The gloves are for builders of teleoperation systems, who fit them to their own wearable arm modules. Their operators steer robot hands for hours at a time. They need a pair of passive exoskeleton gloves for motion capture: moved only by the wearer, true in angle from switch-on without a homing pose, and with a touch cue at every fingertip. The arm module measures the wrist itself, but the glove must be coupled to it.

The gloves are shared between wearers, used indoors and get sweaty. A customer's technician should be able to exchange one finger's linkage at a bench with hand tools. The maker is a small workshop for wearable instruments. It assembles by hand and can spend €20,000 on tooling for the whole product.

| Need | Target or limit |
|---|---|
| Measured axes | 21 a glove, each resolved to 0.2° or finer |
| Finger motion | flat hand to closed fist; spread 15° each way |
| Wrist bend while coupled, up and down | 40° each way |
| Wearers | hand girth up to 230 mm; fingertips 15 to 23 mm across |
| Snag at a fingertip, any direction | 20 N without damage |
| Mass of the pair | 0.85 kg at most |
| Housing height over the back of the hand, without couplings | 30 mm at most |
| Running time | 6 h by radio at 200 samples/s |
| Charging | USB-C, 5 V |
| Arm module's coupling | 4 mm ball-lock pin, grip 24 mm, in a tongue 11 mm thick and rounded at 6 mm; 50 mm behind and 45 mm above the wrist's centre |
| Volume | 150 pairs a year |
| Works cost | €1,800 a pair at most |

## Design

**Where the linkage can run**

Twenty-one axes a glove means four on each finger and five on the thumb. I could put a pivot beside every finger joint, so that each reading is a joint angle. But a pivot with its bearings and sensor comes out about 17 mm wide, and there is no such room between fingers. Bend sensors in a fabric glove are slim, but they drift and need a homing pose.

So each digit gets a chain over its back: a spread axis, a root pitch axis, an apex and a clip on the nail. Hand, finger and chain form a closed loop. The four angles give the fingertip's pose, and software finds the finger joints. The finger roots stand 23 mm apart and the links are 17.2 mm wide at their raised ends, which leaves 5.8 mm between parallel chains.

The index has links of 88 and 66 mm. With the apex free from 20° to 150°, the clip's pivot can stand 34 to 149 mm from the root. A fist needs about 98 mm, with the root at −89°. I let the root turn from −100° to 80°. The middle finger gets a 96 mm first link and the little finger 76 mm. The thumb has 88 and 52 mm. The links arch away from the fingers.

**One pivot, forty times**

A severe snag is one sideways on an unfolded middle finger. Its clip pivot is then 157 mm from the root and the nail another 25 mm out: 20 N × 0.182 m = 3.6 N·m across the root pivot.

Plain bushes would be cheap. With 0.05 mm of play over a fork 10.6 mm long, though, the one at the root alone would let the fingertip wander by 0.05 / 10.6 × 182 = 0.9 mm. I take two MR106ZZ ball bearings, 7.6 mm between centres. At 218 N static each they bear 1.66 N·m, less than half of that snag. A 12 mm bearing would leave a 1 mm wall in the 14 mm boss, and a larger boss makes every link deeper and heavier at its ends. As drawn, the pivot falls short of the brief. Before release it needs stronger bearings in a larger boss, and what that adds to the chains' mass and width has to be worked out.

All forty finger and thumb forks take the same pivot, which keeps the cost down: one shaft, one bearing and one sensor board. A 4 mm tongue turns in a 5 mm slot between two 0.3 mm shims that touch only the inner rings. The 6 mm shaft has a flat and slides in by hand, so no press force passes through the balls. An M2 screw, captive under the first bearing, clamps the stack through a 2 mm hole. The slot's ends are the stops.

The shaft's head carries a diametrically magnetised disc, 4 × 1.5 mm. A 12-bit absolute magnetic encoder faces it and reads 360 / 4096 = 0.09°. Its board drops into a closed, tapered seat, and the cover holds it down through a foam dot. That needs no screws in a very small space.

**Nylon and aluminium**

The housings, links, covers, clips and wrist pieces come to 38 different shapes, since most are handed. Moulds would have to cost about €525 each to stay within €20,000, so moulding is out. A pair has 76 such pieces. Milled from aluminium at €60 an hour, they would use up the whole €1,800 at 24 minutes each, and they would weigh more. I sinter them in PA12 and cut to size only what has to fit bearings, boards, shafts and pins. Nylon would creep out of a press fit, so the outer rings are bonded.

Besides the shafts and screws, two pieces are drawn in aluminium. The yoke joins the spread and pitch axes, which are 17 mm apart at right angles. Its spread tongue is 4 × 9 mm, with a section modulus of 24 mm³, and with the root at a stop it sees 3.7 N·m: 154 MPa. PA12 breaks near 48 MPa, while 6061-T6 yields near 275 MPa. The stress in the 8 mm³ beside its shaft hole is still to be worked out. The apex tongue is 4 mm plate, 4.4 mm wide. At its first dowel hole 7.6 mm³ is left for up to 2.1 N·m, or 276 MPa, so I use 7075-T6. Two dowels place it in the first link, and epoxy beds it.

**Leads across moving joints**

Each digit is a chain of seven-core ribbons, 0.3 mm thick, plugged from board to board. At a root pivot the tongue turns 180°, which winds 4.7 × π = 15 mm of ribbon round the hub. A straight lead would need that slack somewhere. I keep it in a rolling loop of 3 mm radius, in a pocket beside the hub, so the bend there stays at ten thicknesses. A silicone keeper grips the ribbon behind its plug.

The last lead feeds a coin vibration motor, 8 × 3 mm, in the clip. A saddle under it rests on the nail, and a 100 mm hook-and-loop band closes round the fingertip.

**Housing, power and skin**

At 200 samples/s the controller and radio draw 100 mA, the 21 encoders 19 mA, and the five motors, on a tenth of the time, 35 mA. Six hours at 154 mA is 924 mAh. A 1,000 mAh cell with a tenth held back falls just short, so I choose 1,500 mAh, 48 × 34 × 8 mm.

Cell and main board could lie side by side under a flat top, but they would cover 33 cm² of the floor. Stacked they cover 23 cm², which leaves more room for leads and screw posts, and the 30 mm limit allows the height at the crown. The board therefore stands over the cell, under a raised box.

The base has a palm face of 100 mm radius, two foam pads and two bars for a 25 mm strap. Hoods over the strap slots keep sweat from the cell. The cover sits on four M2 screws in inserts.

**Thumb and wrist**

The thumb needs a roll axis before its swing. An arm from the base carries a block tilted by 40°. In it a 10 mm spigot turns in two thin bearings from −30° to 70°, stopped by a peg in a recess.

A rigid bracket to the arm module would lock the wrist. I take the wrist's centre as 31 mm behind and 48 mm below the turret's pivot. Over 40° each way, the distance from that pivot to the arm module's pin then runs from 44 to 108 mm, so one link can't follow. Two links of 55 and 61.5 mm cover 26 to 112 mm, on a turret that swivels 30° each way to ease sideways bend. Nothing is measured here, so 4 mm pins in polymer bushes are enough and save cost. The free fork is 24 mm wide with a 12 mm slot, for the module's tongue and pin.

**Putting it together**

The captive screw and the first bearing go into each fork. The tongue follows with its lead taped on, then the second bearing, the shaft and the board. Finger chains are built on the bench and hung in the base. The thumb is built on its swivel. Cell, main board and cover come last, and the button's wires are long enough to plug in with the cover lying beside the base.

To exchange a finger, the technician opens the cover, lifts the encoder board, undoes the pivot screw from the palm face, which raises the shaft, and pulls the shaft out.

**Check against the brief**

- Axes: met, 21 a glove, resolved to 0.09°.
- True from switch-on: absolute encoders need no homing pose, but each axis's zero must be measured and stored, and accuracy tested.
- Touch cue: met, a motor in every clip.
- Finger motion: spread met, 20° each way, as long as the neighbouring fingers move aside. Flat hand and fist lie within the ranges for a middling hand; other hands are to be tested, because a fist takes the middle finger's root to −93° of its −100° and the little finger's clip to −60° of −65°.
- Wrist bend: met for the centre assumed above, with under 3° left at the pitch stop. A centre 5 mm deeper needs 188° of its 185°, so the turret's slot must open further. Other wrists are to be tested, and so is sideways bend: the turret turns, but the links can't shift sideways.
- Wearers: met for the hand. The 300 mm strap leaves about 50 mm of lap at 230 mm girth. The band leaves 100 − 72 = 28 mm on a 23 mm thumb, less what the saddle adds; to be tested.
- Snag: missed. Sideways on an unfolded chain, 20 N is 2.2 times the bearings' static rating, and the races may be marked from about 9 N. The nylon links are only 1 mm thick beside their lead pockets, so their strength is to be tested too. The thumb's nylon spigot sees 3.7 N·m, 38 of PA12's 48 MPa before any notch, and must become metal.
- Mass: 0.70 kg expected as drawn; to be weighed with the stronger bearings, since eighty of them and their bosses could use up the 0.15 kg in hand.
- Height: met at the crown of the hand, 25.7 mm, or 27.5 mm with the pads unpressed, but missed at the box's thumb-side edge, 30.8 mm off the palm face; the box must be lower there.
- Running time: met on the currents above, 1,350 / 154 = 8.8 h. Currents and sampling rate are to be tested.
- Charging: provided for by a USB-C socket on the main board, behind an opening in the side of the box; to be tested.
- Arm coupling: met, with a 12 mm slot and a 4.05 mm bore through the fork, if that is cut no wider than the pin's 24 mm grip.
- Finger exchange: to be tested. Tongue and shims are exactly as thick as the 4.6 mm between the bearings, so the fit may be snug, and their tolerances have to be worked out.
- Sweat: only covers, hoods and bearing shields keep it out; to be tested. The palm face's open screw holes need plugs.
- Volume and tooling: sintering suits 150 pairs and needs no moulds.
- Works cost: not costed; parts and labour have to be priced before release. Sintered nylon, the common pivot and the wrist's bushes serve it.

design.py (build123d, millimetres) builds the pieces and their assembly, and ends with product, the parts list, where each made piece names the folder of its shop programs. Part 1 of 3:

FILE: design.py
"""A pair of passive five-finger motion capture exoskeleton gloves, with 21 measured axes each."""

import functools
import math
from collections import defaultdict, namedtuple

from build123d import *


# The pivot that every fork shares: z runs along the axis toward the encoder, from the middle of the tongue.
# Its shaft slides in by hand, and a screw clamps inner rings, shims and tongue against the shaft's head.
BOSS_R, TONGUE_T, SLOT_W, HUB_R = 7, 4, 5, 4.5
PLAIN_Z, SEAM_Z, BAR_Z, PAD_Z = -7, 4.2, 7.2, 10.2
SHAFT_D, BEARING_D, BEARING_W, RACE_D = 6, 10, 3, 7  # MR106ZZ: bore, outside, width and inner ring; two bear 1.66 N m across the axis
SHIM_T, SLIP, FLAT_AT = 0.3, 0.01, 2.7  # a shim each side of the tongue, the shaft's undersize, and its flat from the axis
GLUE_GAP, PLAY, LEAD_IN, HOLE_BREAK = 0.05, 0.3, 0.3, 0.1  # on the diameter of a bonded seat, beside a face that stays as sintered, and at the mouths of holes
WAFER_THREAD, WAFER_PITCH, WAFER_L, WAFER_T, TAP_DEPTH, TAP_DRILL_DEPTH = 2, 0.4, 3, 0.6, 3.6, 4.5  # the clamping screw, M2, and its hole in the shaft
WAFER_ROOM_R, WAFER_ROOM_T, KEY_HOLE_D = 4.45, 0.8, 2  # it lies captive under the first bearing, and is turned through a hole
HEAD_T, MAGNET_D, MAGNET_T, MAGNET_SINK = 0.6, 4, 1.5, 0.2
BORE_D, BEARING_Z = BEARING_D + GLUE_GAP, TONGUE_T / 2 + SHIM_T  # every seat is drawn as cut; the sintered blank has stock in it
BEARING_TOP_Z = BEARING_Z + BEARING_W
HEAD_TOP_Z = BEARING_TOP_Z + HEAD_T
MAGNET_Z = HEAD_TOP_Z - MAGNET_SINK - MAGNET_T

# The encoder board lies in a closed seat, and the cover holds it down through a soft foam dot, with some hundred times its weight.
ENCODER_Z, ENCODER_T, ENCODER_R, ENCODER_TAIL, ENCODER_TAPER, ENCODER_CORNER = 7.2, 0.8, 5.7, 6.3, 20, 1.6
ENCODER_TURN, SEAT_PLAY, SEAT_LEAD_IN = 26, 0.06, 0.2
DOT_D, DOT_T, DOT_X, DOT_SQUEEZE = 7, 1.6, -0.7, 0.4
BLOCK_Z = ENCODER_Z + ENCODER_T
ROOF_Z = BLOCK_Z + DOT_T - DOT_SQUEEZE
SOCKET_X, SOCKET_W, SOCKET_L, SOCKET_H, PLUG_X, PLUG_W = 4.4, 6.6, 2.4, 0.9, 6.1, 5  # JST XSR 8-way, mated, one on each face of the board
RELIEF_Z, LOWER_PLUG_Z, UPPER_PLUG_Z = ENCODER_Z - SOCKET_H - 0.5, ENCODER_Z - SOCKET_H / 2, BLOCK_Z + SOCKET_H / 2
DIGIT_PLUG_DEPTH, DIGIT_PLUG_H = 2.85, 1.75  # JST SUR on the main board, mated: from the footprint's middle to the wires, and height
POWER_PLUG_DEPTH, POWER_PLUG_H, POWER_PITCH, POWER_BACK = 4.6, 2.9, 1, 2.1  # JST SH likewise, its pitch, and from the footprint's middle to its back
CELL_WAYS, BUTTON_WAYS = 3, 2  # so that neither plug fits the other's socket

# The leads are high-flex ribbons. Each stands on edge in its fork, wraps the hub, and keeps its slack in a rolling loop of ten thicknesses' radius.
RIBBON_T, WIRE_D = 0.3, 0.8  # a core of a ribbon, and a wire of the cell or button
WAY_Z, RIBBON_Z, WRAP_R, GROOVE_R = (-2.5, 0.3), -1, 4.7, 5.5
LOOP_X, LOOP_R, LOOP_ROOM_R, LOOP_WALL = 11, 3, 3.4, 1  # the loop's middle at full wrap, its radius and its room
WINDOW_X, WINDOW_D, KEEPER_D, KEEPER_L, KEEPER_Z = 8.4, 3.2, 3.5, 4, 1.2  # a plug passes the window endwise; then a rubber keeper grips the ribbon there

# Thumb roll and wrist swivel: a spigot in two thin bearings, held by a screw, and a peg between two stops.
DECK_Z, ROTOR_Z, SPIGOT_TOP_Z = -5.3, -5.8, 4.5  # face of the fixed piece, face of the turning piece, end of its spigot
SPIGOT_D, THIN_SEAT_D, THIN_RACE_D, THIN_W, THIN_SHOULDER_D, SPIGOT_GRIP = 10, 15, 11.2, 4, 13.8, 0.02  # 6700ZZ, and the spigot's oversize in it
THIN_BORE_D = THIN_SEAT_D + GLUE_GAP
PEG_R, PEG_H, PEG_ROOT, ROLL_PEG, TURRET_PEG = (7.8, 10.4), 2.2, 3, (179, 203), (246, 294)  # radii, and the angles of each peg's two faces
THREAD_D, THREAD_PITCH, THREAD_L, RELIEF_D, RELIEF_W, SPIGOT_INSERT_L = 3, 0.5, 5.5, 2.3, 1.2, 5.7
SPIGOT_INSERT_HOLE = 3.94  # under the insert's knurl
COLLAR_T, CROWN_D, SPANNER_R, SPANNER_D = 1, 5.4, 4, 1.5
ROLL_RISE, ROLL_BOARD_R, EAR_R, EAR_W, EARS = 1, 7.45, 8.6, 3, (90, 180, 270)  # magnet and board lie so much higher than in a fork
ROLL_KEEPER_X, ROLL_LUG_W = 8.5, 5.6

# Links: x along the chord, +y the back of the arch.
FIRST_LENGTHS = {"short": 76, "": 88, "long": 96}
SECOND_LENGTHS = {"": 66, "short": 52}
FIRST_RISE, SECOND_RISE = 0.095, 0.08  # of the length
BAR_DEPTH, FLARE, WALL, EDGE_R, EDGE_BREAK = 8.5, 16.5, 1.2, 0.5, 0.3
PAD_LENGTH, BLOCK_INSET = 13, 3.2  # the raised ends of a cover, and how far the link's own ramp lies behind theirs
NEAR_SCREW, FIRST_FAR_SCREW, SECOND_FAR_SCREW = (10.3, 4.2), (23.5, 1.1), (20.5, 1.1)  # along the arch from a pivot, and out from it
SHOULDER_R, SHOULDER_X, NECK_ANGLE = 7.5, 3, 17
SECOND_TURN = -4  # of a second link's encoders, to follow its flatter arch
ROOT_HORN_R, ROOT_HORN = 8.3, (290, 345)  # the stop under a first link's root: its reach and its angles
TANG_FROM, TANG_TO, TANG_END, TANG_W, TANG_FILLET, BOND_GAP = 6, 10, 21, 4.4, 2, 0.2
DOWEL_D, DOWEL_L, DOWEL_X, DOWEL_FLOOR_Z = 1.5, 8, (14, 19), -5  # ISO 2338 pins that place the apex tongue
DOWELS, DOWEL_HOLE_D = [(x, HUB_R - TANG_W / 2) for x in DOWEL_X], DOWEL_D + GLUE_GAP
APEX_WAY, APEX_WAY_W = [(3, WAY_Z[0]), (8.5, WAY_Z[0]), (15, SEAM_Z + 0.1), (10.5, SEAM_Z + 0.1), (6.8, WAY_Z[1]), (3, WAY_Z[1])], 1.4  # the ribbon comes down beside the tongue
SCREW_BOSS_D, SCREW_PILOT_D, SCREW_CLEAR_D, SCREW_BORE_D, SCREW_SINK = 4.8, 1.25, 1.8, 3.3, 1.4  # for 1.6 thread-forming screws
YOKE_LENGTH, YOKE_TAPER_FROM, YOKE_TAPER_TO, YOKE_FILLET = 17, 7, 9.4, 2.5

SPREAD = 20  # each way from a finger's middle position
PITCH_RANGE, APEX_RANGE, FINGER_CLIP_RANGE, THUMB_CLIP_RANGE = (-100, 80), (20, 150), (-65, 135), (-40, 160)
ROLL_RANGE, SWING_RANGE = (-30, 70), (-65, 25)
SWIVEL_RANGE, WRIST_RANGE, ELBOW_RANGE = (-30, 30), (45, 185), (25, 150)

# Fingertip clip: x toward the fingertip, z out of the nail, from the clip's pivot.
CARRIER_W, CARRIER_FROM, CARRIER_END, CARRIER_BOTTOM, NECK_L = 13, 6.5, 28, -14.7, 15
Clip = namedtuple("Clip", "piece limits neck top")  # the angle of its neck under x, and the corners of its top
CLIPS = {"": Clip("Clip carrier", FINGER_CLIP_RANGE, 48, [(9, -3.6), (12.5, -1.5), (CARRIER_END, -1.5)]),  # by the size of the second link: the short one is the thumb's
         "short": Clip("Thumb carrier", THUMB_CLIP_RANGE, 58, [(8.2, -7.8), (CARRIER_END, -3)])}
MOTOR_D, MOTOR_T, MOTOR_TAB, MOTOR_X, MOTOR_ROOM_D, MOTOR_WAY = 8, 3, (5.4, 3), 16.8, 6.4, (1.4, 0.8)
SADDLE_W, SADDLE_FROM, SADDLE_TO, SADDLE_TOP, SADDLE_BOTTOM = 15.4, 6, 28.6, -16.2, -19
SADDLE_HOLLOW_R, SADDLE_HOLLOW, SADDLE_PEG_D, SADDLE_SCREW_X, SADDLE_SCREW_Z = 24, 1, 2, 25, -16.5
SADDLE_PEGS, SADDLE_PEG_PLAY = [(9.2, side * 3.9) for side in (1, -1)], 0.5  # pegs and holes both stay as sintered
SADDLE_CLEAR_D, SADDLE_BORE_D = 2, 3.6  # ISO 273 coarse, and as much room round the head: the pegs keep the saddle from turning, and its screw only clamps
BAND_FROM, BAND_W, BAND_T, BAND_TAB, WAIST_W, WAIST_R = 11.7, 10, 0.7, 10, 12.6, 0.8

# Housing: x toward the fingers, y toward the little finger, z out of the back of the hand.
WRIST_X, TOP_Z, SPLIT_Z, HOUSING_WALL, SHOULDER_FILLET, WRIST_END_R = -1.5, 4.8, -1.8, 2.4, 3.5, 2
WRIST_LINE, SKIRT_CORNER_R, PALM_EDGE_R = [(30, 56), (3.5, 42), (WRIST_X, 8), (WRIST_X, -50)], 4, 0.8
STATIONS = [(WRIST_X - 1, -41.5, 41.8), (50, -43, 48.5), (104, -42, 46.5)]  # x, and both skirts' y at SKIRT_Z
SKIRT_Z, THUMB_LEAN, LITTLE_LEAN, CROWN_Y, LITTLE_TOP_Z = -22, 8.5, 5, 22, 1.6
PALM_R, PALM_Y, PALM_Z, FLOOR = 100, -3, -12.7, 3.4
KNUCKLE_LINE = [(60, -52), (91.5, -42), (91.5, -20), (96.5, -16), (96.5, 0), (93.5, 4), (93.5, 19), (88, 21), (79, 23), (77.5, 26), (77.5, 38), (80, 41), (80, 47.5), (50, 56)]
Finger = namedtuple("Finger", "x y z middle turn first socket_y")  # spread axis, middle of its range, turn of its encoder, first link, its socket
KNUCKLE_Z, SEAM_STEP = -5.7, (79.5, 25)  # the spread pivots of the three long fingers, and the corner from which the seam lies above them
FINGERS = {"index": Finger(88.5, -31.5, KNUCKLE_Z, -5, 130, "", -23.8), "middle": Finger(94.5, -8.5, KNUCKLE_Z, 0, 160, "long", -13.2),
           "ring": Finger(91, 14.5, KNUCKLE_Z, 0, 170, "", -2.6), "little": Finger(75, 38, SPLIT_Z - BLOCK_Z, 8, 185, "short", 8)}
POD_R, POD_TAIL, POD_TAIL_W, HORN_R = 8.6, 11.2, 6, 7.8  # solid round each spread pivot and its window, and the reach of its stops
POD_ROOM_R, POD_ROOM_L = 4.4, 14  # the cover's recess over it
BOX_X, BOX_Y, BOX_TOP, BOX_CORNER, BOX_EDGE, BOX_WALL = (22.5, 70), (-40.5, 22), 13, 2.5, 1.5, 1.8
PORT_X, PORT_Z, PORT_FLOOR_Y, PORT_WALL = (43.5, 66), (0.6, 7.9), -38.2, 1
USB_X, USB_W, USB_TOP, LAMP_X, LAMP_Z, GUIDE_D, GUIDE_L = 53.5, 9.6, 6.2, 46, 4.2, 2, 2  # USB-C receptacle, 8.94 x 3.26
COVER_SCREWS, COVER_SEAT_Z, POST_D = [(17.5, -34), (9, 32), (75, -34), (73.5, 25.5)], 1.2, 7
INSERT_D, INSERT_HOLE, M2_CLEAR_D, M2_BORE_D, COVER_SCREW_L = 3, 5.5, 2.4, 4.3, 8
PILOT_D, PILOT_L = 4.6, 1.5  # each of the cover's bosses pilots in its post
LANYARD_AT, LANYARD_D = (87.5, -16), 2.6
BOARD_X, BOARD_Y, BOARD_Z, BOARD_T, BOARD_CORNER = (30, 60), (-37, 19), 1.6, 1, 1.5
BOARD_SCREWS, BOARD_HOLE_D, BOARD_POST_D, BOARD_PILOT_D = [(33.5, -33), (44.5, -29.5), (33.5, 15.5), (56.5, 16)], 2.4, 5, 1.7
SOCKET_INSET, POWER_INSET, THUMB_SOCKET_Y, BUTTON_SOCKET_Y, CELL_SOCKET_Y = 2.2, 3.4, -24, -14, -3
CELL_X, CELL_Y, CELL_Z, CELL_SIZE = 48, -8, -8.4, (48, 34, 8)
STRAP_X, STRAP_W, STRAP_T, STRAP_Y, STRAP_TAB, STRAP_FOLD = 48, 25, 1, (-33, 37), 7, 60
STRAP_SLOT, STRAP_BAR, STRAP_BAR_R = (26, 2), 4, 1.5  # the slot round each bar, and the bar's side
PAD_X, PAD_W, PAD_Y, PAD_T, PAD_SINK = (24, 75), 20, (-27, 21), 3, 1.2
BUTTON_AT, BUTTON_D, BUTTON_BOSS_D, BUTTON_Z, BUTTON_PANEL_Z = (11.5, -18), 12, 16, 6, TOP_Z - HOUSING_WALL

# Thumb outrigger: x down the thumb, y toward the back of the hand, z out of the block's front.
OUTRIGGER_AT, OUTRIGGER_TILT = (-27.9, -57.7, -35), 40
BLOCK_W, BLOCK_DEPTH, BLOCK_H, BLOCK_WALL, ARM_DEPTH, ARM_EDGE_R = 33, 21, 16.5, 1.4, 40, 0.8
ARM_TOP_Y, ARM_BOTTOM_Y, ARM_NECK_Y = (21, 31), (17, 23.5), 8  # at the root, and where it leaves the block
ROLL_AT, ROLL_BOSS_R, ROLL_WAY_R, ROLL_WAY_ANGLE, ROLL_WAY_W = (BLOCK_H + DECK_Z, -4, -10), 8.8, 10, 20, 2.4
WELL_Y, DECK_T = (1.2, 14.2), 2
LID_T, LID_SCREW_X, LID_SCREW_Z, LID_SCREW_SINK, LID_LUG, LID_LUG_R = ROLL_AT[0] - ROOF_Z - ROLL_RISE, 8, -3.9, 1.5, 3.4, 2.1
ARM_WAY, ARM_WAY_D = [(5.5, 8.5, -15), (7, 28.5, -48)], 3.6
SWIVEL_TOP, SWIVEL_R, SWIVEL_SIDE, SWIVEL_CORNER_X, SWIVEL_OFFSET, SWIVEL_TURN = -11, 7.5, 19, 0.5, 6, 74
SWIVEL_BEVEL_X, SWIVEL_BEVEL_NORMAL = -3.5, (1.55, 1.2, -1)  # takes the corner off behind the cover
SWIVEL_SCREWS, SWIVEL_SCREW_Z, SWIVEL_BOSS_D, SWIVEL_BOSS_Z, SWIVEL_WELL_X = [(-7.8, -4.3), (-7.8, 7.5)], 2.6, 4, 3.8, -8.3

# Wrist linkage: x along each link, z along its pivots.
TURRET_AT, TURRET_R, TURRET_AXIS, TURRET_H, TURRET_SLOT, TURRET_BOSS_R = (11, 3), 9, 11, 16, 10, 9.5
LOWER_LENGTH, UPPER_LENGTH, WRIST_BOSS_R, WRIST_HUB_R, WRIST_W = 55, 61.5, 8.7, 6, 24
ELBOW_SLOT, WRIST_GAP, WRIST_EDGE_R, PIN_D, TURRET_PIN_L, ELBOW_PIN_L, PIN_FLOOR = 12, 0.8, 0.8, 4, 16, 22, 1.5  # ISO 2338 pins
KNOCK_OUT_D = 1.6  # for a punch that drives a pin out
BUSH_BORE, BUSH_D, BUSH_L, FLANGE_D, FLANGE_T, FLANGE_SINK = 4.05, 5.5, 4, 9.5, 0.75, 0.5  # flanged polymer bush 4 x 5.5 x 4
LOWER_FLARE, UPPER_FLARE, LOWER_WINDOW, EYE_DEPTH = (12, 22), (28, 34), (22.5, 6, 12), 11

HAND_POSE = {"left": ((127, 21.5, 202), (-9.5, -3, 6.5)), "right": ((119.5, 27.5, 199), (-8, 0.5, -0.5))}
DIGIT_POSE = {
    "left": {"index": (-13, 57, 34, 94), "middle": (-14, 45, 36, 91), "ring": (-10, 42, 43, 98), "little": (3, 58, 40, 65), "thumb": (-8, -5, 66, 127)},
    "right": {"index": (-16, 57, 33, 89), "middle": (-13, 44, 36, 92), "ring": (-5, 46, 44, 95), "little": (3, 60, 40, 66), "thumb": (-11, -2, 63, 132)},
}
ROLL_POSE = {"left": -4, "right": 3}
WRIST_POSE = {"left": (1, 112, 29), "right": (0, 119, 31)}  # swivel, pitch, elbow

FANNED = {"index": (-20, 50, 35, 95), "middle": (-7, 44, 33, 104), "ring": (7, 51, 39, 91), "little": (22, 63, 27, 89), "thumb": (12, 5, 70, 115)}, -15, (-12, 100, 50)
PINCH = {"index": (-13, -32, 79, 18), "middle": (-3, 5, 55, 63), "ring": (4, 25, 52, 70), "little": (16, 45, 37, 75), "thumb": (-58, 30, 52, 130)}, 42, (0, 120, 70)
FIST = {"index": (-5, -89, 78, -54), "middle": (0, -93, 77, -48), "ring": (3, -92, 80, -54), "little": (8, -81, 76, -60), "thumb": (-10, 15, 80, 70)}, 10, (12, 150, 100)

LOW, FROM_0 = (Align.CENTER, Align.CENTER, Align.MIN), (Align.MIN, Align.CENTER)


def polar(radius, angle):
    return Vector(radius, 0).rotate(Axis.Z, angle)


def middle(span):
    return (span[0] + span[1]) / 2


def width(span):
    return span[1] - span[0]


def other_hand(piece):
    return mirror(piece, about=Plane.XZ)


# ---------------------------------------------------------------- features that the joints share

def sector(radius, start, end):
    with BuildSketch() as sketch:
        with BuildLine():
            arc = CenterArc((0, 0), radius, start, end - start)
            Polyline(arc @ 1, (0, 0), arc @ 0)
        make_face()
    return sketch.sketch


def tongue(radius, length, angle):
    with BuildSketch() as sketch:
        with BuildLine():
            side, run = polar(radius, angle + 90), polar(length, angle)
            ThreePointArc(side, polar(-radius, angle), -side)
            Polyline(-side, run - side, run + side, side)
        make_face()
    return sketch.sketch


def swept(hub, room, low, high, reach):
    """All that a tongue passes between two angles; the two flanks are its stops."""
    with BuildSketch() as sketch:
        Circle(room)
        for angle in (low, high):
            Rectangle(reach, 2 * hub, rotation=angle, align=FROM_0)
        add(sector(reach, low, high))
    return sketch.sketch


def d_hole(play):
    with BuildSketch() as sketch:
        Circle((SHAFT_D + play) / 2)
        with Locations((FLAT_AT + play / 2, 0)):
            Rectangle(SHAFT_D, SHAFT_D, align=FROM_0, mode=Mode.SUBTRACT)
    return sketch.sketch


def turned(profile):
    """A solid of revolution about z through (radius, z) points."""
    with BuildPart() as part:
        with BuildSketch(Plane.XZ):
            with BuildLine():
                Polyline(profile, close=True)
            make_face()
        revolve(axis=Axis.Z)
    return part.part


def through_hole(side):
    """A hole about z that is alike at both ends, from the (radius, z) points of its upper half."""
    return turned([(r, -z) for r, z in side[::-1]] + side)


@functools.cache
def shaft_socket(play):
    """The D hole through a tongue, with a lead-in at each end."""
    rim, core, half = SHAFT_D / 2 + HOLE_BREAK, FLAT_AT - 0.2, TONGUE_T / 2
    with BuildPart() as part:
        extrude(d_hole(play), amount=half, both=True)
        add(through_hole([(core, half - rim + core), (rim, half), (0, half)]))
    return part.part


def encoder_outline(play):
    """Round about the pivot, with a tapered tail that keeps the board from turning."""
    radius, end = ENCODER_R + play, ENCODER_TAIL + play
    touch = polar(radius, 90 - ENCODER_TAPER)
    corner = touch.Y - (end - touch.X) * math.tan(math.radians(ENCODER_TAPER))
    with BuildSketch() as sketch:
        with BuildLine():
            arc = ThreePointArc(touch, (-radius, 0), (touch.X, -touch.Y))
            Polyline(arc @ 1, (end, -corner), (end, corner), arc @ 0)
        make_face()
        fillet(sketch.vertices().group_by(Axis.X)[-1], ENCODER_CORNER + play)
    return sketch.sketch


def plug_room():
    """Under the encoder board: round its lower socket and plug, and narrowing to the window."""
    socket, plug = SOCKET_W / 2 + PLAY, PLUG_W / 2 + PLAY
    side = [(0, socket), (SOCKET_X + SOCKET_L / 2 + PLAY, socket), (PLUG_X + PLAY, plug), (WINDOW_X, WINDOW_D / 2 - 0.1)]
    with BuildSketch() as sketch:
        Polygon(*[(x, -y) for x, y in side], *side[::-1], align=None)
    return sketch.sketch


@functools.cache
def fork_room(low, high, wrap):
    """What a fork gives up: the slot, one bore for both bearings, the board's seat, and the ribbon's way over the hub (wrap = 1) or under it (-1)."""
    bore, floor, key = BORE_D / 2, -BEARING_TOP_Z - WAFER_ROOM_T, KEY_HOLE_D / 2
    with BuildPart() as sensor:
        extrude(Plane.XY.offset(ENCODER_Z) * encoder_outline(SEAT_PLAY), amount=ENCODER_T)
        extrude(Plane.XY.offset(RELIEF_Z) * plug_room(), amount=BLOCK_Z - RELIEF_Z)
        with Locations((WINDOW_X, 0, RIBBON_Z)):
            Cylinder(WINDOW_D / 2, BLOCK_Z - RIBBON_Z, align=LOW)
    with BuildPart() as part:
        extrude(swept(HUB_R, HUB_R + PLAY, low, high, 13), amount=SLOT_W / 2, both=True)
        add(turned([(0, ENCODER_Z), (bore + SEAT_LEAD_IN, ENCODER_Z), (bore, ENCODER_Z - SEAT_LEAD_IN), (bore, -BEARING_TOP_Z), (WAFER_ROOM_R, -BEARING_TOP_Z),
                    (WAFER_ROOM_R, floor), (key, floor), (key, 3 * PLAIN_Z), (0, 3 * PLAIN_Z)]))
        add(sensor.part, rotation=(0, 0, ENCODER_TURN))
        with BuildSketch(Plane.XY.offset(WAY_Z[0])):
            Circle(GROOVE_R)
            Rectangle(13, 2 * GROOVE_R + 0.2, rotation=low if wrap > 0 else high, align=FROM_0)
        extrude(amount=width(WAY_Z))
    return part.part


def loop_x(turn):
    """The middle of a ribbon's rolling loop, with slack in it for so many degrees of wrap."""
    return LOOP_X + WRAP_R * math.radians(turn) / 2


def loop_room(turn, wrap):
    """The loop's pocket in the base and in the thumb's swivel: straight along the board's tail, and widening to the hub on the side of the wrap."""
    with BuildPart() as part:
        with BuildSketch(Plane.XY.offset(WAY_Z[0]).rotated((0, 0, ENCODER_TURN))):
            with Locations((loop_x(turn), 0)):
                add(tongue(LOOP_ROOM_R, loop_x(turn), 180))
            Polygon(*[(0, 0), (LOOP_X, wrap * LOOP_ROOM_R), (0, wrap * (GROOVE_R + 0.1))][::wrap], align=None)
        extrude(amount=width(WAY_Z))
    return part.part


def arc_slot(radius, start, end, across):
    with BuildSketch() as sketch:
        with BuildLine():
            path = CenterArc((0, 0), radius, start, end - start)
        SlotArc(path, across)
    return sketch.sketch


@functools.cache
def swivel_room(start, end, top):
    """What the fixed piece of a swivel gives up: a seat each side of a shoulder, and the recess whose ends stop the peg."""
    seat, shoulder, lower, upper = THIN_BORE_D / 2, THIN_SHOULDER_D / 2, DECK_Z + THIN_W, SPIGOT_TOP_Z - THIN_W
    with BuildPart() as part:
        add(turned([(0, top), (seat + LEAD_IN, top), (seat, top - LEAD_IN), (seat, upper), (shoulder, upper), (shoulder, lower), (seat, lower), (seat, DECK_Z + LEAD_IN), (seat + LEAD_IN, DECK_Z), (0, DECK_Z)]))
        extrude(Plane.XY.offset(DECK_Z) * sector(PEG_R[1] + PLAY, start, end), amount=PEG_H)
    return part.part


def spigot(peg):
    """What the turning piece of a swivel carries: the spigot, with a collar and a hole for its insert, and the peg."""
    radius, collar, hole, floor = (SPIGOT_D + SPIGOT_GRIP) / 2, THIN_RACE_D / 2, SPIGOT_INSERT_HOLE / 2, SPIGOT_TOP_Z - SPIGOT_INSERT_L - 1
    with BuildPart() as part:
        add(turned([(0, ROTOR_Z), (collar, ROTOR_Z), (collar, DECK_Z), (radius, DECK_Z), (radius, SPIGOT_TOP_Z - LEAD_IN), (radius - LEAD_IN, SPIGOT_TOP_Z), (hole, SPIGOT_TOP_Z), (hole, floor), (0, floor)]))
        with BuildSketch(Plane.XY.offset(ROTOR_Z - PEG_ROOT)):
            add(sector(PEG_R[1], *peg))
            Circle(PEG_R[0], mode=Mode.SUBTRACT)
        extrude(amount=PEG_ROOT + PEG_H)
    return part.part


def screw_hole(seat, through, clear=SCREW_CLEAR_D, bore=SCREW_BORE_D):
    """Counterbore and clearance for a 1.6 screw whose head bears at z = seat, down to z = through."""
    return turned([(0, seat + 10), (bore / 2, seat + 10), (bore / 2, seat), (clear / 2, seat), (clear / 2, through), (0, through)])


# ---------------------------------------------------------------- finger links

class Arch:
    """The arc through a link's two pivots, and the outlines that follow it."""

    def __init__(self, size, first):
        length = (FIRST_LENGTHS if first else SECOND_LENGTHS)[size]
        self.length, self.first = length, first
        rise = length * (FIRST_RISE if first else SECOND_RISE)
        self.radius = (length**2 / 4 + rise**2) / (2 * rise)
        self.centre = Vector(length / 2, rise - self.radius)
        self.half = math.degrees(math.asin(length / 2 / self.radius))
        self.run = 2 * self.radius * math.radians(self.half)
        self.far_end = Plane.YZ.offset(length / 2)
        far_along, far_out = FIRST_FAR_SCREW if first else SECOND_FAR_SCREW
        self.screws = [(self.at(*NEAR_SCREW), PAD_Z - SCREW_SINK), (self.at(self.run - far_along, far_out), BAR_Z - SCREW_SINK)]

    def heading(self, along):
        return self.half - math.degrees(along / self.radius)

    def at(self, along, out):
        return self.centre + polar(self.radius + out, 90 + self.heading(along))

    def middle(self, along, out):
        """From the middle of the bar."""
        return self.at(along, BOSS_R - BAR_DEPTH / 2 + out)

    def flare(self, inset=0):
        """Where the straight flare meets the bar, and the direction in which it touches the boss."""
        end = self.at(FLARE, BOSS_R - BAR_DEPTH + inset)
        return end, math.degrees(math.atan2(end.Y, end.X) - math.acos((BOSS_R - inset) / end.length))

    def outline(self, inset=0):
        boss, (end, normal) = BOSS_R - inset, self.flare(inset)
        across = lambda p: Vector(self.length - p.X, p.Y)
        back, touch, nose = self.at(0, boss), polar(boss, normal), Vector(-boss, 0)
        with BuildSketch() as sketch:
            with BuildLine():
                ThreePointArc(back, self.at(self.run / 2, boss), across(back))
                ThreePointArc(end, self.at(self.run / 2, BOSS_R - BAR_DEPTH + inset), across(end))
                for place in (Vector, across):
                    ThreePointArc(place(back), place(nose), place(touch))
                    Line(place(touch), place(end))
            make_face()
            if self.first:
                add(mirror(apex_clearance(inset), about=self.far_end, mode=Mode.PRIVATE), mode=Mode.SUBTRACT)
        return sketch.sketch


def apex_clearance(inset):
    """What a first link's shoulders leave free for the second link's cheeks, down to the closed fold."""
    folded = -APEX_RANGE[0] - Arch("", False).flare()[1]
    with BuildSketch() as sketch:
        add(tongue(SHOULDER_R + inset, 20, folded - 90))
        with Locations((SHOULDER_X + inset, 0)):
            Rectangle(20, 30, align=(Align.MAX, Align.CENTER))
    return sketch.sketch


ROOT_SLOT = (180 - PITCH_RANGE[1], 180 - PITCH_RANGE[0])
APEX_NECK = 360 - NECK_ANGLE - SECOND_TURN  # where the tongue points in its fork, at a joint angle of 0
APEX_SLOT = (APEX_NECK - APEX_RANGE[1], APEX_NECK - APEX_RANGE[0])


def clip_neck(clip, angle):
    return 180 + clip.neck - SECOND_TURN - angle


def clip_slot(clip):
    return tuple(clip_neck(clip, limit) for limit in clip.limits[::-1])


def apex_neck(length):
    """The apex tongue's place in a first link."""
    return Pos(length, 0) * Rot(0, 0, 180 - NECK_ANGLE) * Rot(180, 0, 0)


def tang(gap):
    """The apex tongue's outline: x from the pivot into the first link, y toward the back of the arch."""
    back, front, slant = HUB_R + gap, HUB_R - TANG_W - gap, 0.4 * gap
    with BuildSketch() as sketch:
        with BuildLine():
            ThreePointArc((0, back), (-back, 0), (0, -back))
            Polyline((0, -back), (TANG_FROM + slant, -back), (TANG_TO + slant, front), (TANG_END, front), (TANG_END, back), (0, back))
        make_face()
        fillet(sketch.vertices().sort_by_distance((TANG_TO, front, 0))[0], TANG_FILLET - gap)
        if not gap:
            chamfer(sketch.vertices().group_by(Axis.X)[-1], 0.5)
    return sketch.sketch


def make_apex_tongue():
    """Carries the chain's twist into the first link, where two dowels place it and epoxy beds it."""
    with BuildPart() as part:
        extrude(tang(0), amount=TONGUE_T / 2, both=True)
        add(shaft_socket(0), mode=Mode.SUBTRACT)
        with Locations(*DOWELS):
            Cylinder(DOWEL_HOLE_D / 2, TONGUE_T, mode=Mode.SUBTRACT)
    return part.part


def pads(arch, top, inset, both=True):
    """The raised zone at the near end of a link or cover, or at both ends, with a ramp square to the bar."""
    with BuildPart() as part:
        with BuildSketch(Plane(arch.at(PAD_LENGTH, 0), x_dir=polar(1, arch.heading(PAD_LENGTH)), z_dir=polar(1, arch.heading(PAD_LENGTH) - 90))):
            Polygon((-25, 0), (PAD_Z - SEAM_Z - inset, 0), (PAD_Z - SEAM_Z - inset, SEAM_Z), (PAD_Z - top - inset, top), (-25, top), align=None)
        extrude(amount=16, both=True)
        if both:
            mirror(about=arch.far_end)
    return part.part


def stepped(arch, outline, bottom, bar, top, inset, both=True):
    with BuildPart() as part:
        extrude(Plane.XY.offset(SEAM_Z) * outline, amount=top - SEAM_Z)
        add(pads(arch, top, inset, both), mode=Mode.INTERSECT)
        extrude(Plane.XY.offset(bottom) * outline, amount=bar - bottom)
    return part.part


def link_loop_room(arch, slot):
    """The loop's pocket in a link, which follows the arch."""
    with BuildPart() as part:
        with BuildSketch(Plane.XY.offset(WAY_Z[0])):
            add(arch.outline(LOOP_WALL))
            Circle(arch.middle(loop_x(width(slot)) + LOOP_ROOM_R, 0).length, mode=Mode.INTERSECT)
        extrude(amount=width(WAY_Z))
    return part.part


@functools.cache
def link(size, first):
    """An arched bar: a fork at its near end, and at the far end the apex tongue's socket (first link) or a second fork."""
    arch = Arch(size, first)
    with BuildPart() as part:
        add(stepped(arch, arch.outline(), PLAIN_Z, SEAM_Z, BLOCK_Z, BLOCK_INSET, not first))
        chamfer(part.faces().sort_by(Axis.Z)[0].edges(), EDGE_BREAK)
        if first:
            extrude(sector(ROOT_HORN_R, *ROOT_HORN), amount=SLOT_W / 2, both=True)
            add([fork_room(*ROOT_SLOT, -1), link_loop_room(arch, ROOT_SLOT)], mode=Mode.SUBTRACT)
            neck = apex_neck(arch.length)
            extrude(neck * tang(BOND_GAP), amount=TONGUE_T / 2 + BOND_GAP, both=True, mode=Mode.SUBTRACT)
            with BuildSketch(Plane(neck * Pos(0, HUB_R) * Rot(-90, 0, 0))):
                Polygon(*APEX_WAY, align=None)
            extrude(amount=APEX_WAY_W, mode=Mode.SUBTRACT)
            with Locations(*[(neck * Pos(at)).position + (0, 0, DOWEL_FLOOR_Z) for at in DOWELS]):
                Cylinder(DOWEL_HOLE_D / 2, SEAM_Z - DOWEL_FLOOR_Z, align=LOW, mode=Mode.SUBTRACT)
        else:
            near, far = [[fork_room(*slot, wrap).rotate(Axis.Z, SECOND_TURN), link_loop_room(arch, slot)] for slot, wrap in ((APEX_SLOT, 1), (clip_slot(CLIPS[size]), -1))]
            add([*near, *[mirror(room, about=arch.far_end, mode=Mode.PRIVATE) for room in far]], mode=Mode.SUBTRACT)
        with Locations(*[(at.X, at.Y, PLAIN_Z) for at, _ in arch.screws]):
            Cylinder(SCREW_PILOT_D / 2, BLOCK_Z - PLAIN_Z, align=LOW, mode=Mode.SUBTRACT)
            Cone(SCREW_PILOT_D, SCREW_PILOT_D / 2, SCREW_PILOT_D / 2, align=LOW, mode=Mode.SUBTRACT)
    return part.part


@functools.cache
def link_cover(size, first):
    """A ribbon runs in its hollow; its raised ends clamp the encoder boards."""
    arch = Arch(size, first)
    with BuildSketch() as room:
        add(arch.outline(WALL))
        with Locations(*[at for at, _ in arch.screws]):
            Circle(SCREW_BOSS_D / 2, mode=Mode.SUBTRACT)
    with BuildPart() as part:
        add(stepped(arch, arch.outline(), SEAM_Z, BAR_Z, PAD_Z, 0))
        for top in (PAD_Z, BAR_Z):
            flats = part.faces().filter_by_position(Axis.Z, top - 0.01, top + 0.01)
            ramps = part.faces().filter_by(lambda f: f.geom_type == GeomType.PLANE and 0.5 < f.normal_at().Z < 0.9)
            chamfer([e for e in flats.edges() if e not in ramps.edges()], EDGE_BREAK)
        add(stepped(arch, room.sketch, SEAM_Z, BAR_Z - WALL, ROOF_Z, WALL * math.sqrt(2)), mode=Mode.SUBTRACT)
        add(pads(arch, BLOCK_Z, BLOCK_INSET - PLAY, not first), mode=Mode.SUBTRACT)
        for at, seat in arch.screws:
            with Locations(at):
                add(screw_hole(seat, SEAM_Z), mode=Mode.SUBTRACT)
    return part.part


def make_first_link():
    return link("", True)


def make_first_link_long():
    return link("long", True)


def make_first_link_short():
    return link("short", True)


def make_second_link():
    return link("", False)


def make_second_link_short():
    return link("short", False)


def make_first_cover():
    return link_cover("", True)


def make_first_cover_long():
    return link_cover("long", True)


def make_first_cover_short():
    return link_cover("short", True)


def make_second_cover():
    return link_cover("", False)


def make_second_cover_short():
    return link_cover("short", False)


def make_first_link_mirrored():
    return other_hand(make_first_link())


def make_first_link_long_mirrored():
    return other_hand(make_first_link_long())


def make_first_link_short_mirrored():
    return other_hand(make_first_link_short())


def make_second_link_mirrored():
    return other_hand(make_second_link())


def make_second_link_short_mirrored():
    return other_hand(make_second_link_short())


def make_first_cover_mirrored():
    return other_hand(make_first_cover())


def make_first_cover_long_mirrored():
    return other_hand(make_first_cover_long())


def make_first_cover_short_mirrored():
    return other_hand(make_first_cover_short())


def make_second_cover_mirrored():
    return other_hand(make_second_cover())


def make_second_cover_short_mirrored():
    return other_hand(make_second_cover_short())


def paddle():
    """One end of the yoke seen along its shaft: a tongue that tapers to the thickness of the other."""
    end, half = YOKE_LENGTH + HUB_R + 1, TONGUE_T / 2
    with BuildSketch() as sketch:
        with BuildLine():
            ThreePointArc((0, HUB_R), (-HUB_R, 0), (0, -HUB_R))
            Polyline((0, -HUB_R), (YOKE_TAPER_FROM, -HUB_R), (YOKE_TAPER_TO, -half), (end, -half), (end, half), (YOKE_TAPER_TO, half), (YOKE_TAPER_FROM, HUB_R), (0, HUB_R))
        make_face()
        fillet(sketch.vertices().filter_by(lambda v: abs(v.X - YOKE_TAPER_TO) < 0.01), YOKE_FILLET)
    return sketch.sketch


def make_yoke():
    """Two tongues at right angles: spread about z at the origin, root pitch about y."""
    pitch = Plane((YOKE_LENGTH, 0, 0), x_dir=(-1, 0, 0), z_dir=(0, 1, 0))
    with BuildPart() as part:
        extrude(paddle(), amount=HUB_R + 1, both=True)
        extrude(pitch * paddle(), amount=HUB_R + 1, both=True, mode=Mode.INTERSECT)
        with Locations(Plane.XY, pitch):
            add(shaft_socket(0), mode=Mode.SUBTRACT)
    return part.part


# ---------------------------------------------------------------- fingertip clip

def carrier(clip):
    with BuildPart() as part:
        with BuildSketch(Plane.XZ):
            Polygon(*clip.top[::-1], (CARRIER_FROM, CARRIER_BOTTOM), (CARRIER_END, CARRIER_BOTTOM), align=None)
        extrude(amount=CARRIER_W / 2, both=True)
        fillet(part.edges().filter_by(lambda e: e.center().Z > CARRIER_BOTTOM + 0.1), 0.8)
        extrude(Plane.XZ * tongue(HUB_R, NECK_L + HUB_R, -clip.neck), amount=TONGUE_T / 2, both=True)
        split(bisect_by=Plane.XY.offset(CARRIER_BOTTOM), keep=Keep.TOP)
        with Locations(Plane.XZ):
            add(shaft_socket(GLUE_GAP), mode=Mode.SUBTRACT)
        with Locations((MOTOR_X, 0, CARRIER_BOTTOM)):  # vibration motor, with room for its tab and a groove for its lead
            Cylinder(MOTOR_D / 2 + PLAY, MOTOR_T, align=LOW, mode=Mode.SUBTRACT)
            Cone(MOTOR_D / 2 + PLAY + LEAD_IN, MOTOR_D / 2 + PLAY, LEAD_IN, align=LOW, mode=Mode.SUBTRACT)
            Cylinder(MOTOR_ROOM_D / 2, clip.top[-2][1] - WALL - CARRIER_BOTTOM, align=LOW, mode=Mode.SUBTRACT)
            Box(MOTOR_TAB[0] + 2, MOTOR_TAB[1] + 2 * PLAY, MOTOR_T, align=(Align.MAX, Align.CENTER, Align.MIN), mode=Mode.SUBTRACT)
            Box(MOTOR_X, *MOTOR_WAY, align=(Align.MAX, Align.CENTER, Align.MIN), mode=Mode.SUBTRACT)
        with Locations(*[(x, y, CARRIER_BOTTOM) for x, y in SADDLE_PEGS]):
            Cylinder((SADDLE_PEG_D + SADDLE_PEG_PLAY) / 2, 2.5, align=LOW, mode=Mode.SUBTRACT)
        with Locations((SADDLE_SCREW_X, 0, CARRIER_BOTTOM)):
            Cylinder(SCREW_PILOT_D / 2, 6, align=LOW, mode=Mode.SUBTRACT)
    return part.part


def make_clip_carrier():
    return carrier(CLIPS[""])


def make_thumb_carrier():
    """Its top slopes, so that it folds far enough for a straight thumb to spread."""
    return carrier(CLIPS["short"])


def waist(grow):
    """The saddle's section where the band goes round it."""
    with BuildSketch(Plane.YZ) as sketch:
        with Locations((0, (SADDLE_TOP + SADDLE_BOTTOM) / 2)):
            RectangleRounded(WAIST_W + 2 * grow, SADDLE_TOP - SADDLE_BOTTOM + 2 * grow, WAIST_R + grow)
    return sketch.sketch


def make_clip_saddle():
    """The plate that rests on the nail; two ribs leave a slit under the carrier for the band."""
    slit = (BAND_FROM - 0.5, BAND_FROM + BAND_W + 0.5)
    with BuildPart() as part:
        with BuildSketch(Plane.XY.offset(SADDLE_BOTTOM)):
            with Locations(((SADDLE_FROM + SADDLE_TO) / 2, 0)):
                RectangleRounded(SADDLE_TO - SADDLE_FROM, SADDLE_W, 1)
            with Locations((middle(slit), 0)):
                Rectangle(width(slit), SADDLE_W, mode=Mode.SUBTRACT)
        extrude(amount=SADDLE_TOP - SADDLE_BOTTOM)
        extrude(Pos(slit[0], 0) * waist(0), amount=width(slit))
        for rib in ((CARRIER_FROM, slit[0]), (slit[1], CARRIER_END)):
            with Locations((middle(rib), 0, SADDLE_TOP)):
                Box(width(rib), CARRIER_W - 3, CARRIER_BOTTOM - SADDLE_TOP, align=LOW)
        with Locations(*[(x, y, CARRIER_BOTTOM) for x, y in SADDLE_PEGS]):
            Cylinder(SADDLE_PEG_D / 2, 2, align=LOW)
        chamfer(part.edges().group_by(Axis.Z)[-1], LEAD_IN)
        with BuildSketch(Plane.YZ):
            with Locations((0, SADDLE_BOTTOM + SADDLE_HOLLOW - SADDLE_HOLLOW_R)):
                Circle(SADDLE_HOLLOW_R)
        extrude(amount=SADDLE_TO, mode=Mode.SUBTRACT)
        with Locations(Pos(SADDLE_SCREW_X, 0, 0) * Rot(180, 0, 0)):
            add(screw_hole(-SADDLE_SCREW_Z, -CARRIER_BOTTOM, SADDLE_CLEAR_D, SADDLE_BORE_D), mode=Mode.SUBTRACT)
    return part.part


# ---------------------------------------------------------------- shafts

TIP_Z, SCREW_TIP_Z, CROWN_Z = PLAY - BEARING_TOP_Z, SPIGOT_TOP_Z - THREAD_L, HEAD_TOP_Z + ROLL_RISE
POCKET_D, POCKET_DEPTH, JOURNAL_R, DRILL_POINT = MAGNET_D + GLUE_GAP, MAGNET_T + MAGNET_SINK, (SHAFT_D - SLIP) / 2, math.tan(math.radians(31))
SHAFT_PROFILE = [(JOURNAL_R - LEAD_IN, TIP_Z), (JOURNAL_R, TIP_Z + LEAD_IN), (JOURNAL_R, BEARING_TOP_Z), (RACE_D / 2, BEARING_TOP_Z)]
SCREW_PROFILE = [(THREAD_D / 2 - LEAD_IN, SCREW_TIP_Z), (THREAD_D / 2, SCREW_TIP_Z + LEAD_IN), (THREAD_D / 2, SPIGOT_TOP_Z), (THIN_RACE_D / 2, SPIGOT_TOP_Z), (THIN_RACE_D / 2, SPIGOT_TOP_Z + COLLAR_T)]


def magnet_head(diameter, top):
    return [(diameter / 2, top), (POCKET_D / 2, top), (POCKET_D / 2, top - POCKET_DEPTH), (0, top - POCKET_DEPTH)]


def make_pivot_shaft():
    drill, thread = (WAFER_THREAD - WAFER_PITCH) / 2, WAFER_THREAD / 2
    tapped = [(0, TIP_Z + TAP_DRILL_DEPTH + DRILL_POINT * drill), (drill, TIP_Z + TAP_DRILL_DEPTH), (drill, TIP_Z + TAP_DEPTH), (thread, TIP_Z + TAP_DEPTH), (thread, TIP_Z)]
    with BuildPart() as part:
        add(turned([*tapped, *SHAFT_PROFILE, *magnet_head(RACE_D, HEAD_TOP_Z)]))
        with Locations((FLAT_AT - SLIP, 0, BEARING_TOP_Z)):
            Box(SHAFT_D, SHAFT_D, 2 * BEARING_TOP_Z, align=(Align.MIN, Align.CENTER, Align.MAX), mode=Mode.SUBTRACT)
    return part.part


def make_spigot_screw():
    """Its collar shuts the bearings in; it is set with thread lock and a pin spanner."""
    with BuildPart() as part:
        add(turned([(0, SCREW_TIP_Z), *SCREW_PROFILE, (CROWN_D / 2, SPIGOT_TOP_Z + COLLAR_T), *magnet_head(CROWN_D, CROWN_Z)]))
        with BuildSketch(Plane.XY.offset(SPIGOT_TOP_Z)):
            Circle(THREAD_D)
            Circle(RELIEF_D / 2, mode=Mode.SUBTRACT)
        extrude(amount=-RELIEF_W, mode=Mode.SUBTRACT)
        with Locations((0, 0, SPIGOT_TOP_Z)), PolarLocations(SPANNER_R, 2):
            Cylinder(SPANNER_D / 2, COLLAR_T, align=LOW, mode=Mode.SUBTRACT)
    return part.part


# ---------------------------------------------------------------- housing

OUTRIGGER = Pos(OUTRIGGER_AT) * Rot(90, -OUTRIGGER_TILT, 0)
ROLL_CELL = Pos(ROLL_AT) * Rot(0, -90, 90)  # in the outrigger; z up the thumb
TURRET_CELL = Pos(*TURRET_AT, TOP_Z + DECK_Z) * Rot(180, 0, 0)  # z into the housing
LID_SCREWS = [Pos(LID_SCREW_X, side * (BLOCK_W / 2 - LID_SCREW_SINK), LID_SCREW_Z) * Rot(-90 * side, 0, 0) for side in (1, -1)]


def spread_cell(finger):
    return Pos(finger.x, finger.y, finger.z) * Rot(0, 0, finger.turn)


def back_section(x, thumb, little, inset):
    lean = lambda y, angle, z: (y + math.tan(math.radians(angle)) * (z - SKIRT_Z), z)
    thumb, little = thumb + inset, little - inset
    corners = [lean(thumb, THUMB_LEAN, TOP_Z - inset), (CROWN_Y, TOP_Z - inset), lean(little, -LITTLE_LEAN, LITTLE_TOP_Z - inset)]
    with BuildSketch(Plane.YZ.offset(x)) as sketch:
        Polygon(lean(little, -LITTLE_LEAN, -35), *corners[::-1], lean(thumb, THUMB_LEAN, -35), align=None)
        for corner, radius in zip(corners, (SHOULDER_FILLET, 50, SHOULDER_FILLET)):
            fillet(sketch.vertices().sort_by_distance(corner)[0], radius - inset)
    return sketch.sketch


def palm(rise):
    """The back of the hand, raised by so much."""
    with BuildPart() as part:
        with BuildSketch(Plane.YZ.offset(-10)):
            with Locations((PALM_Y, PALM_Z - PALM_R)):
                Circle(PALM_R + rise)
        extrude(amount=120)
    return part.part


def palm_angle(y):
    return math.degrees(math.acos((y - PALM_Y) / PALM_R))


def palm_strip(span, inner, outer, length):
    """A strip of the palm's arch between two y, centred on x = 0."""
    with BuildPart() as part:
        with BuildSketch(Plane.YZ):
            with Locations((PALM_Y, PALM_Z - PALM_R)):
                add(sector(PALM_R + outer, palm_angle(span[1]), palm_angle(span[0])))
                Circle(PALM_R + inner, mode=Mode.SUBTRACT)
        extrude(amount=length / 2, both=True)
    return part.part


def on_palm(x, y):
    """On the palm face, with z into the housing."""
    return Pos(x, PALM_Y, PALM_Z - PALM_R) * Rot(palm_angle(y) - 90, 0, 0) * Pos(0, 0, PALM_R)


def bar_section(grow):
    """One of the two bars in the floor that carry the strap; the strap passes under it flush with the palm face."""
    with BuildSketch(Plane.YZ) as sketch:
        with Locations((0, STRAP_T + STRAP_BAR / 2)):
            RectangleRounded(STRAP_BAR + 2 * grow, STRAP_BAR + 2 * grow, STRAP_BAR_R + grow)
    return sketch.sketch


def round_bar(length, thickness):
    with BuildPart() as part:
        extrude(bar_section(thickness), amount=length / 2, both=True)
        extrude(bar_section(0), amount=length / 2, both=True, mode=Mode.SUBTRACT)
    return part.part


def pod(play):
    """The plan of the solid round a spread pivot."""
    with BuildSketch() as sketch:
        Circle(POD_R + play)
        Rectangle(POD_TAIL + play, POD_TAIL_W + 2 * play, rotation=ENCODER_TURN, align=FROM_0)
    return sketch.sketch


def under_seam(play):
    """What falls to the base: the seam steps up at the knuckles."""
    with BuildPart() as part:
        with Locations((middle(BOX_X), 0, SPLIT_Z)):
            Box(200, 200, 50, align=(Align.CENTER, Align.CENTER, Align.MAX))
        with Locations((SEAM_STEP[0] - play, SEAM_STEP[1], KNUCKLE_Z)):
            Box(50, 100, BLOCK_Z, align=(Align.MIN, Align.MAX, Align.MIN))
        for finger in FINGERS.values():
            extrude(spread_cell(finger) * pod(play), amount=BLOCK_Z)
    return part.part

@functools.cache
def skin(inset=0):
    """The housing's outside, or the room within it."""
    with BuildSketch(Plane.XY.offset(-40)) as plan:
        Polygon(*KNUCKLE_LINE, *WRIST_LINE, align=None)
        if inset:
            offset(amount=-inset)
        else:
            fillet([plan.vertices().sort_by_distance((*corner, 0))[0] for corner in (KNUCKLE_LINE[1], KNUCKLE_LINE[-2], *WRIST_LINE[1:3])], SKIRT_CORNER_R)
        with Locations(*[Pos(f.x, f.y) * Rot(0, 0, f.turn) for f in FINGERS.values()]):
            if inset:
                add(pod(0), mode=Mode.SUBTRACT)
            else:
                Circle(BOSS_R)
    with BuildPart() as part:
        loft([back_section(*station, inset) for station in STATIONS])
        extrude(plan.sketch, amount=50, mode=Mode.INTERSECT)
        if not inset:  # the blend across the wrist end
            fillet(part.edges().sort_by_distance((WRIST_X, 0, TOP_Z))[0], WRIST_END_R)
        add(palm(FLOOR if inset else 0), mode=Mode.SUBTRACT)
        if not inset:  # the rim that lies on the skin
            fillet(part.faces().sort_by_distance((STRAP_X, PALM_Y, PALM_Z))[0].edges(), PALM_EDGE_R)
    return part.part


def block_room(inset):
    with BuildSketch(Plane.YZ) as sketch:
        with Locations((0, -BLOCK_DEPTH / 2)):
            RectangleRounded(BLOCK_W - 2 * inset, BLOCK_DEPTH - 2 * inset, 1)
    return sketch.sketch


def roll_outline(play):
    """The roll encoder's board pilots in the bore above the thumb's bearings, and rests on three ears."""
    with BuildSketch() as sketch:
        Circle(ROLL_BOARD_R + play)
        for angle in EARS:
            with Locations(polar(EAR_R - EAR_W / 2, angle)):
                add(tongue(EAR_W / 2 + play, EAR_W, angle + 180))
    return sketch.sketch


ROLL_PLUG_Z, ROLL_ROOF_Z = LOWER_PLUG_Z + ROLL_RISE, ROOF_Z + ROLL_RISE
ROLL_KEEPER = Pos(ROLL_KEEPER_X, 0, ROLL_PLUG_Z + (RIBBON_T - WINDOW_D) / 2) * Rot(0, 90, 0)  # in the roll cell


def outrigger():
    """The block that carries the thumb's roll axis, on an arm that twists into the housing's corner."""
    half = BLOCK_W / 2
    with BuildPart() as part:
        for x, root in ((0, ARM_TOP_Y), (BLOCK_H, ARM_BOTTOM_Y)):
            with BuildSketch(Plane.YZ.offset(x)) as plan:
                Polygon((half, 0), (-half, 0), (-half, -BLOCK_DEPTH), (ARM_NECK_Y, -BLOCK_DEPTH), (root[0], -ARM_DEPTH), (root[1], -ARM_DEPTH), align=None)
                fillet(plan.vertices().filter_by(lambda v: v.Y > -1 or v.X < 0), 1.2)
        loft(ruled=True)
        for end, radius in ((0, EDGE_R), (-1, ARM_EDGE_R)):
            fillet(part.faces().sort_by(Axis.X)[end].edges().filter_by(lambda e: e.center().Z > 1 - ARM_DEPTH), radius)
        extrude(block_room(BLOCK_WALL - 0.5), amount=LID_T, mode=Mode.SUBTRACT)
        with BuildSketch(Plane.YZ):  # the well in which the ribbon swings
            with Locations((middle(WELL_Y), -BLOCK_DEPTH / 2)):
                RectangleRounded(width(WELL_Y), BLOCK_DEPTH - 2 * BLOCK_WALL, 1)
            with Locations(ROLL_AT[1:]):
                Circle(ROLL_BOSS_R, mode=Mode.SUBTRACT)
        extrude(amount=BLOCK_H - DECK_T, mode=Mode.SUBTRACT)
        add([lid_lug(side, PLAY) for side in (1, -1)], mode=Mode.SUBTRACT)
        with Locations(ROLL_CELL):
            with Locations((0, 0, BLOCK_Z + ROLL_RISE)):  # a lug for the ribbon's keeper, and the upper lead's way over it
                Box(ROLL_KEEPER_X + KEEPER_L, ROLL_LUG_W, ROLL_LUG_W, align=(Align.MIN, Align.CENTER, Align.MAX))
                Box(ROLL_KEEPER_X + KEEPER_L, ROLL_LUG_W, ROOF_Z, align=(Align.MIN, Align.CENTER, Align.MIN), mode=Mode.SUBTRACT)
            add(swivel_room(ROLL_PEG[0] - ROLL_RANGE[1], ROLL_PEG[1] - ROLL_RANGE[0], ROLL_ROOF_Z), mode=Mode.SUBTRACT)
        with Locations(ROLL_CELL * ROLL_KEEPER):
            Cylinder(WINDOW_D / 2, 2 * KEEPER_L, mode=Mode.SUBTRACT)
        extrude(ROLL_CELL * Pos(0, 0, ENCODER_Z + ROLL_RISE) * roll_outline(SEAT_PLAY), amount=ROOF_Z, mode=Mode.SUBTRACT)
        way = arc_slot(ROLL_WAY_R, ROLL_WAY_ANGLE - ROLL_RANGE[1], ROLL_WAY_ANGLE - ROLL_RANGE[0], ROLL_WAY_W)
        extrude(ROLL_CELL * Pos(0, 0, DECK_Z) * way, amount=DECK_T, mode=Mode.SUBTRACT)
        with Locations(*LID_SCREWS):
            add(screw_hole(0, -1), mode=Mode.SUBTRACT)
    return part.part


def lid_lug(side, play):
    """One of the two lugs that spring in between the block's sides and take its screws."""
    with BuildPart() as part:
        with BuildSketch(Plane.XZ.offset(-side * WELL_Y[1])):
            with Locations((LID_SCREW_X, LID_SCREW_Z)):
                add(tongue(LID_LUG_R + play, LID_SCREW_X - LID_T / 2, 180))
        extrude(amount=side * (LID_LUG + play))
        with Locations(ROLL_CELL):
            Cylinder(ROLL_BOSS_R - play, 2 * BLOCK_H, mode=Mode.SUBTRACT)
    return part.part


def make_outrigger_lid():
    with BuildPart() as part:
        extrude(block_room(BLOCK_WALL - 0.5 + PLAY), amount=LID_T)
        add([lid_lug(side, 0) for side in (1, -1)])
        with Locations(*LID_SCREWS):
            Cylinder(SCREW_PILOT_D / 2, 2 * LID_LUG + 2, mode=Mode.SUBTRACT)
    return part.part


def make_outrigger_lid_mirrored():
    return other_hand(make_outrigger_lid())


def posts(places, diameter, top):
    """Posts that rise from the floor."""
    with BuildPart() as part:
        with Locations(*[(x, y, -30) for x, y in places]):
            Cylinder(diameter / 2, top + 30, align=LOW)
        add(palm(FLOOR - 1), mode=Mode.SUBTRACT)
    return part.part


@functools.cache
def make_base_left():
    with BuildPart() as part:
        add(skin())
        add(under_seam(0), mode=Mode.INTERSECT)
        with Locations(OUTRIGGER):
            add(outrigger())
        add(skin(HOUSING_WALL), mode=Mode.SUBTRACT)
        start, end = [(OUTRIGGER * Pos(p)).position for p in ARM_WAY]
        add(Solid.make_cylinder(ARM_WAY_D / 2, (end - start).length, Plane(start, z_dir=end - start)), mode=Mode.SUBTRACT)
        add(posts(COVER_SCREWS, POST_D, SPLIT_Z))
        add(posts(BOARD_SCREWS, BOARD_POST_D, BOARD_Z))
        with BuildPart(mode=Mode.PRIVATE) as bed:  # the cell's bed and kerb
            with Locations((CELL_X, CELL_Y, CELL_Z + 2)):
                Box(CELL_SIZE[0] + 3, CELL_SIZE[1] + 3, 10, align=(Align.CENTER, Align.CENTER, Align.MAX))
            with Locations((CELL_X, CELL_Y, CELL_Z)):
                Box(CELL_SIZE[0] + 0.6, CELL_SIZE[1] + 0.6, 3, align=LOW, mode=Mode.SUBTRACT)
            add(palm(FLOOR - 1), mode=Mode.SUBTRACT)
        add(bed.part)
        for finger in FINGERS.values():
            low = 360 + finger.middle - SPREAD - finger.turn
            with Locations(spread_cell(finger)):
                Cylinder(HORN_R, SLOT_W)
                add([fork_room(low, low + 2 * SPREAD, -1), loop_room(2 * SPREAD, -1)], mode=Mode.SUBTRACT)
        with Locations(*[(x, y, SPLIT_Z - PILOT_L) for x, y in COVER_SCREWS]):
            Cylinder((PILOT_D + PLAY) / 2, PILOT_L, align=LOW, mode=Mode.SUBTRACT)
            Cylinder(INSERT_D / 2, 2 * INSERT_HOLE, mode=Mode.SUBTRACT)
        with Locations(*[(x, y, BOARD_Z - 7) for x, y in BOARD_SCREWS]):
            Cylinder(BOARD_PILOT_D / 2, 7, align=LOW, mode=Mode.SUBTRACT)
        with Locations(*[(x, 0) for x in PAD_X]):
            add(palm_strip((PAD_Y[0] - PLAY, PAD_Y[1] + PLAY), -1, PAD_SINK, PAD_W + 2 * PLAY), mode=Mode.SUBTRACT)
        bars = [on_palm(STRAP_X, y) for y in STRAP_Y]
        with BuildPart(mode=Mode.PRIVATE) as hoods:  # they keep sweat from the cell
            for bar in bars:
                extrude(bar * bar_section(STRAP_SLOT[1] + WALL), amount=STRAP_SLOT[0] / 2 + WALL, both=True)
            add(palm(FLOOR - 1), mode=Mode.SUBTRACT)
        add(hoods.part)
        with Locations((STRAP_X, 0)):
            add(palm_strip(STRAP_Y, -1, STRAP_T, STRAP_SLOT[0]), mode=Mode.SUBTRACT)
            add(palm_strip((STRAP_Y[0] + STRAP_BAR / 2 + STRAP_T, STRAP_Y[1] - STRAP_BAR / 2 - STRAP_T), 0, 2 * STRAP_T, STRAP_SLOT[0]), mode=Mode.SUBTRACT)
        with Locations(*bars):
            add(round_bar(*STRAP_SLOT), mode=Mode.SUBTRACT)
        with Locations(Pos(LANYARD_AT[0], -45, LANYARD_AT[1]) * Rot(-90, 0, 0)):
            Cylinder(LANYARD_D / 2, 7, align=LOW, mode=Mode.SUBTRACT)
    return part.part


def make_base_right():
    return other_hand(make_base_left())


def box_plan(inset):
    with BuildSketch(Plane.XY.offset(SPLIT_Z)) as sketch:
        with Locations((middle(BOX_X), middle(BOX_Y))):
            RectangleRounded(width(BOX_X) - 2 * inset, width(BOX_Y) - 2 * inset, BOX_CORNER - inset)
    return sketch.sketch
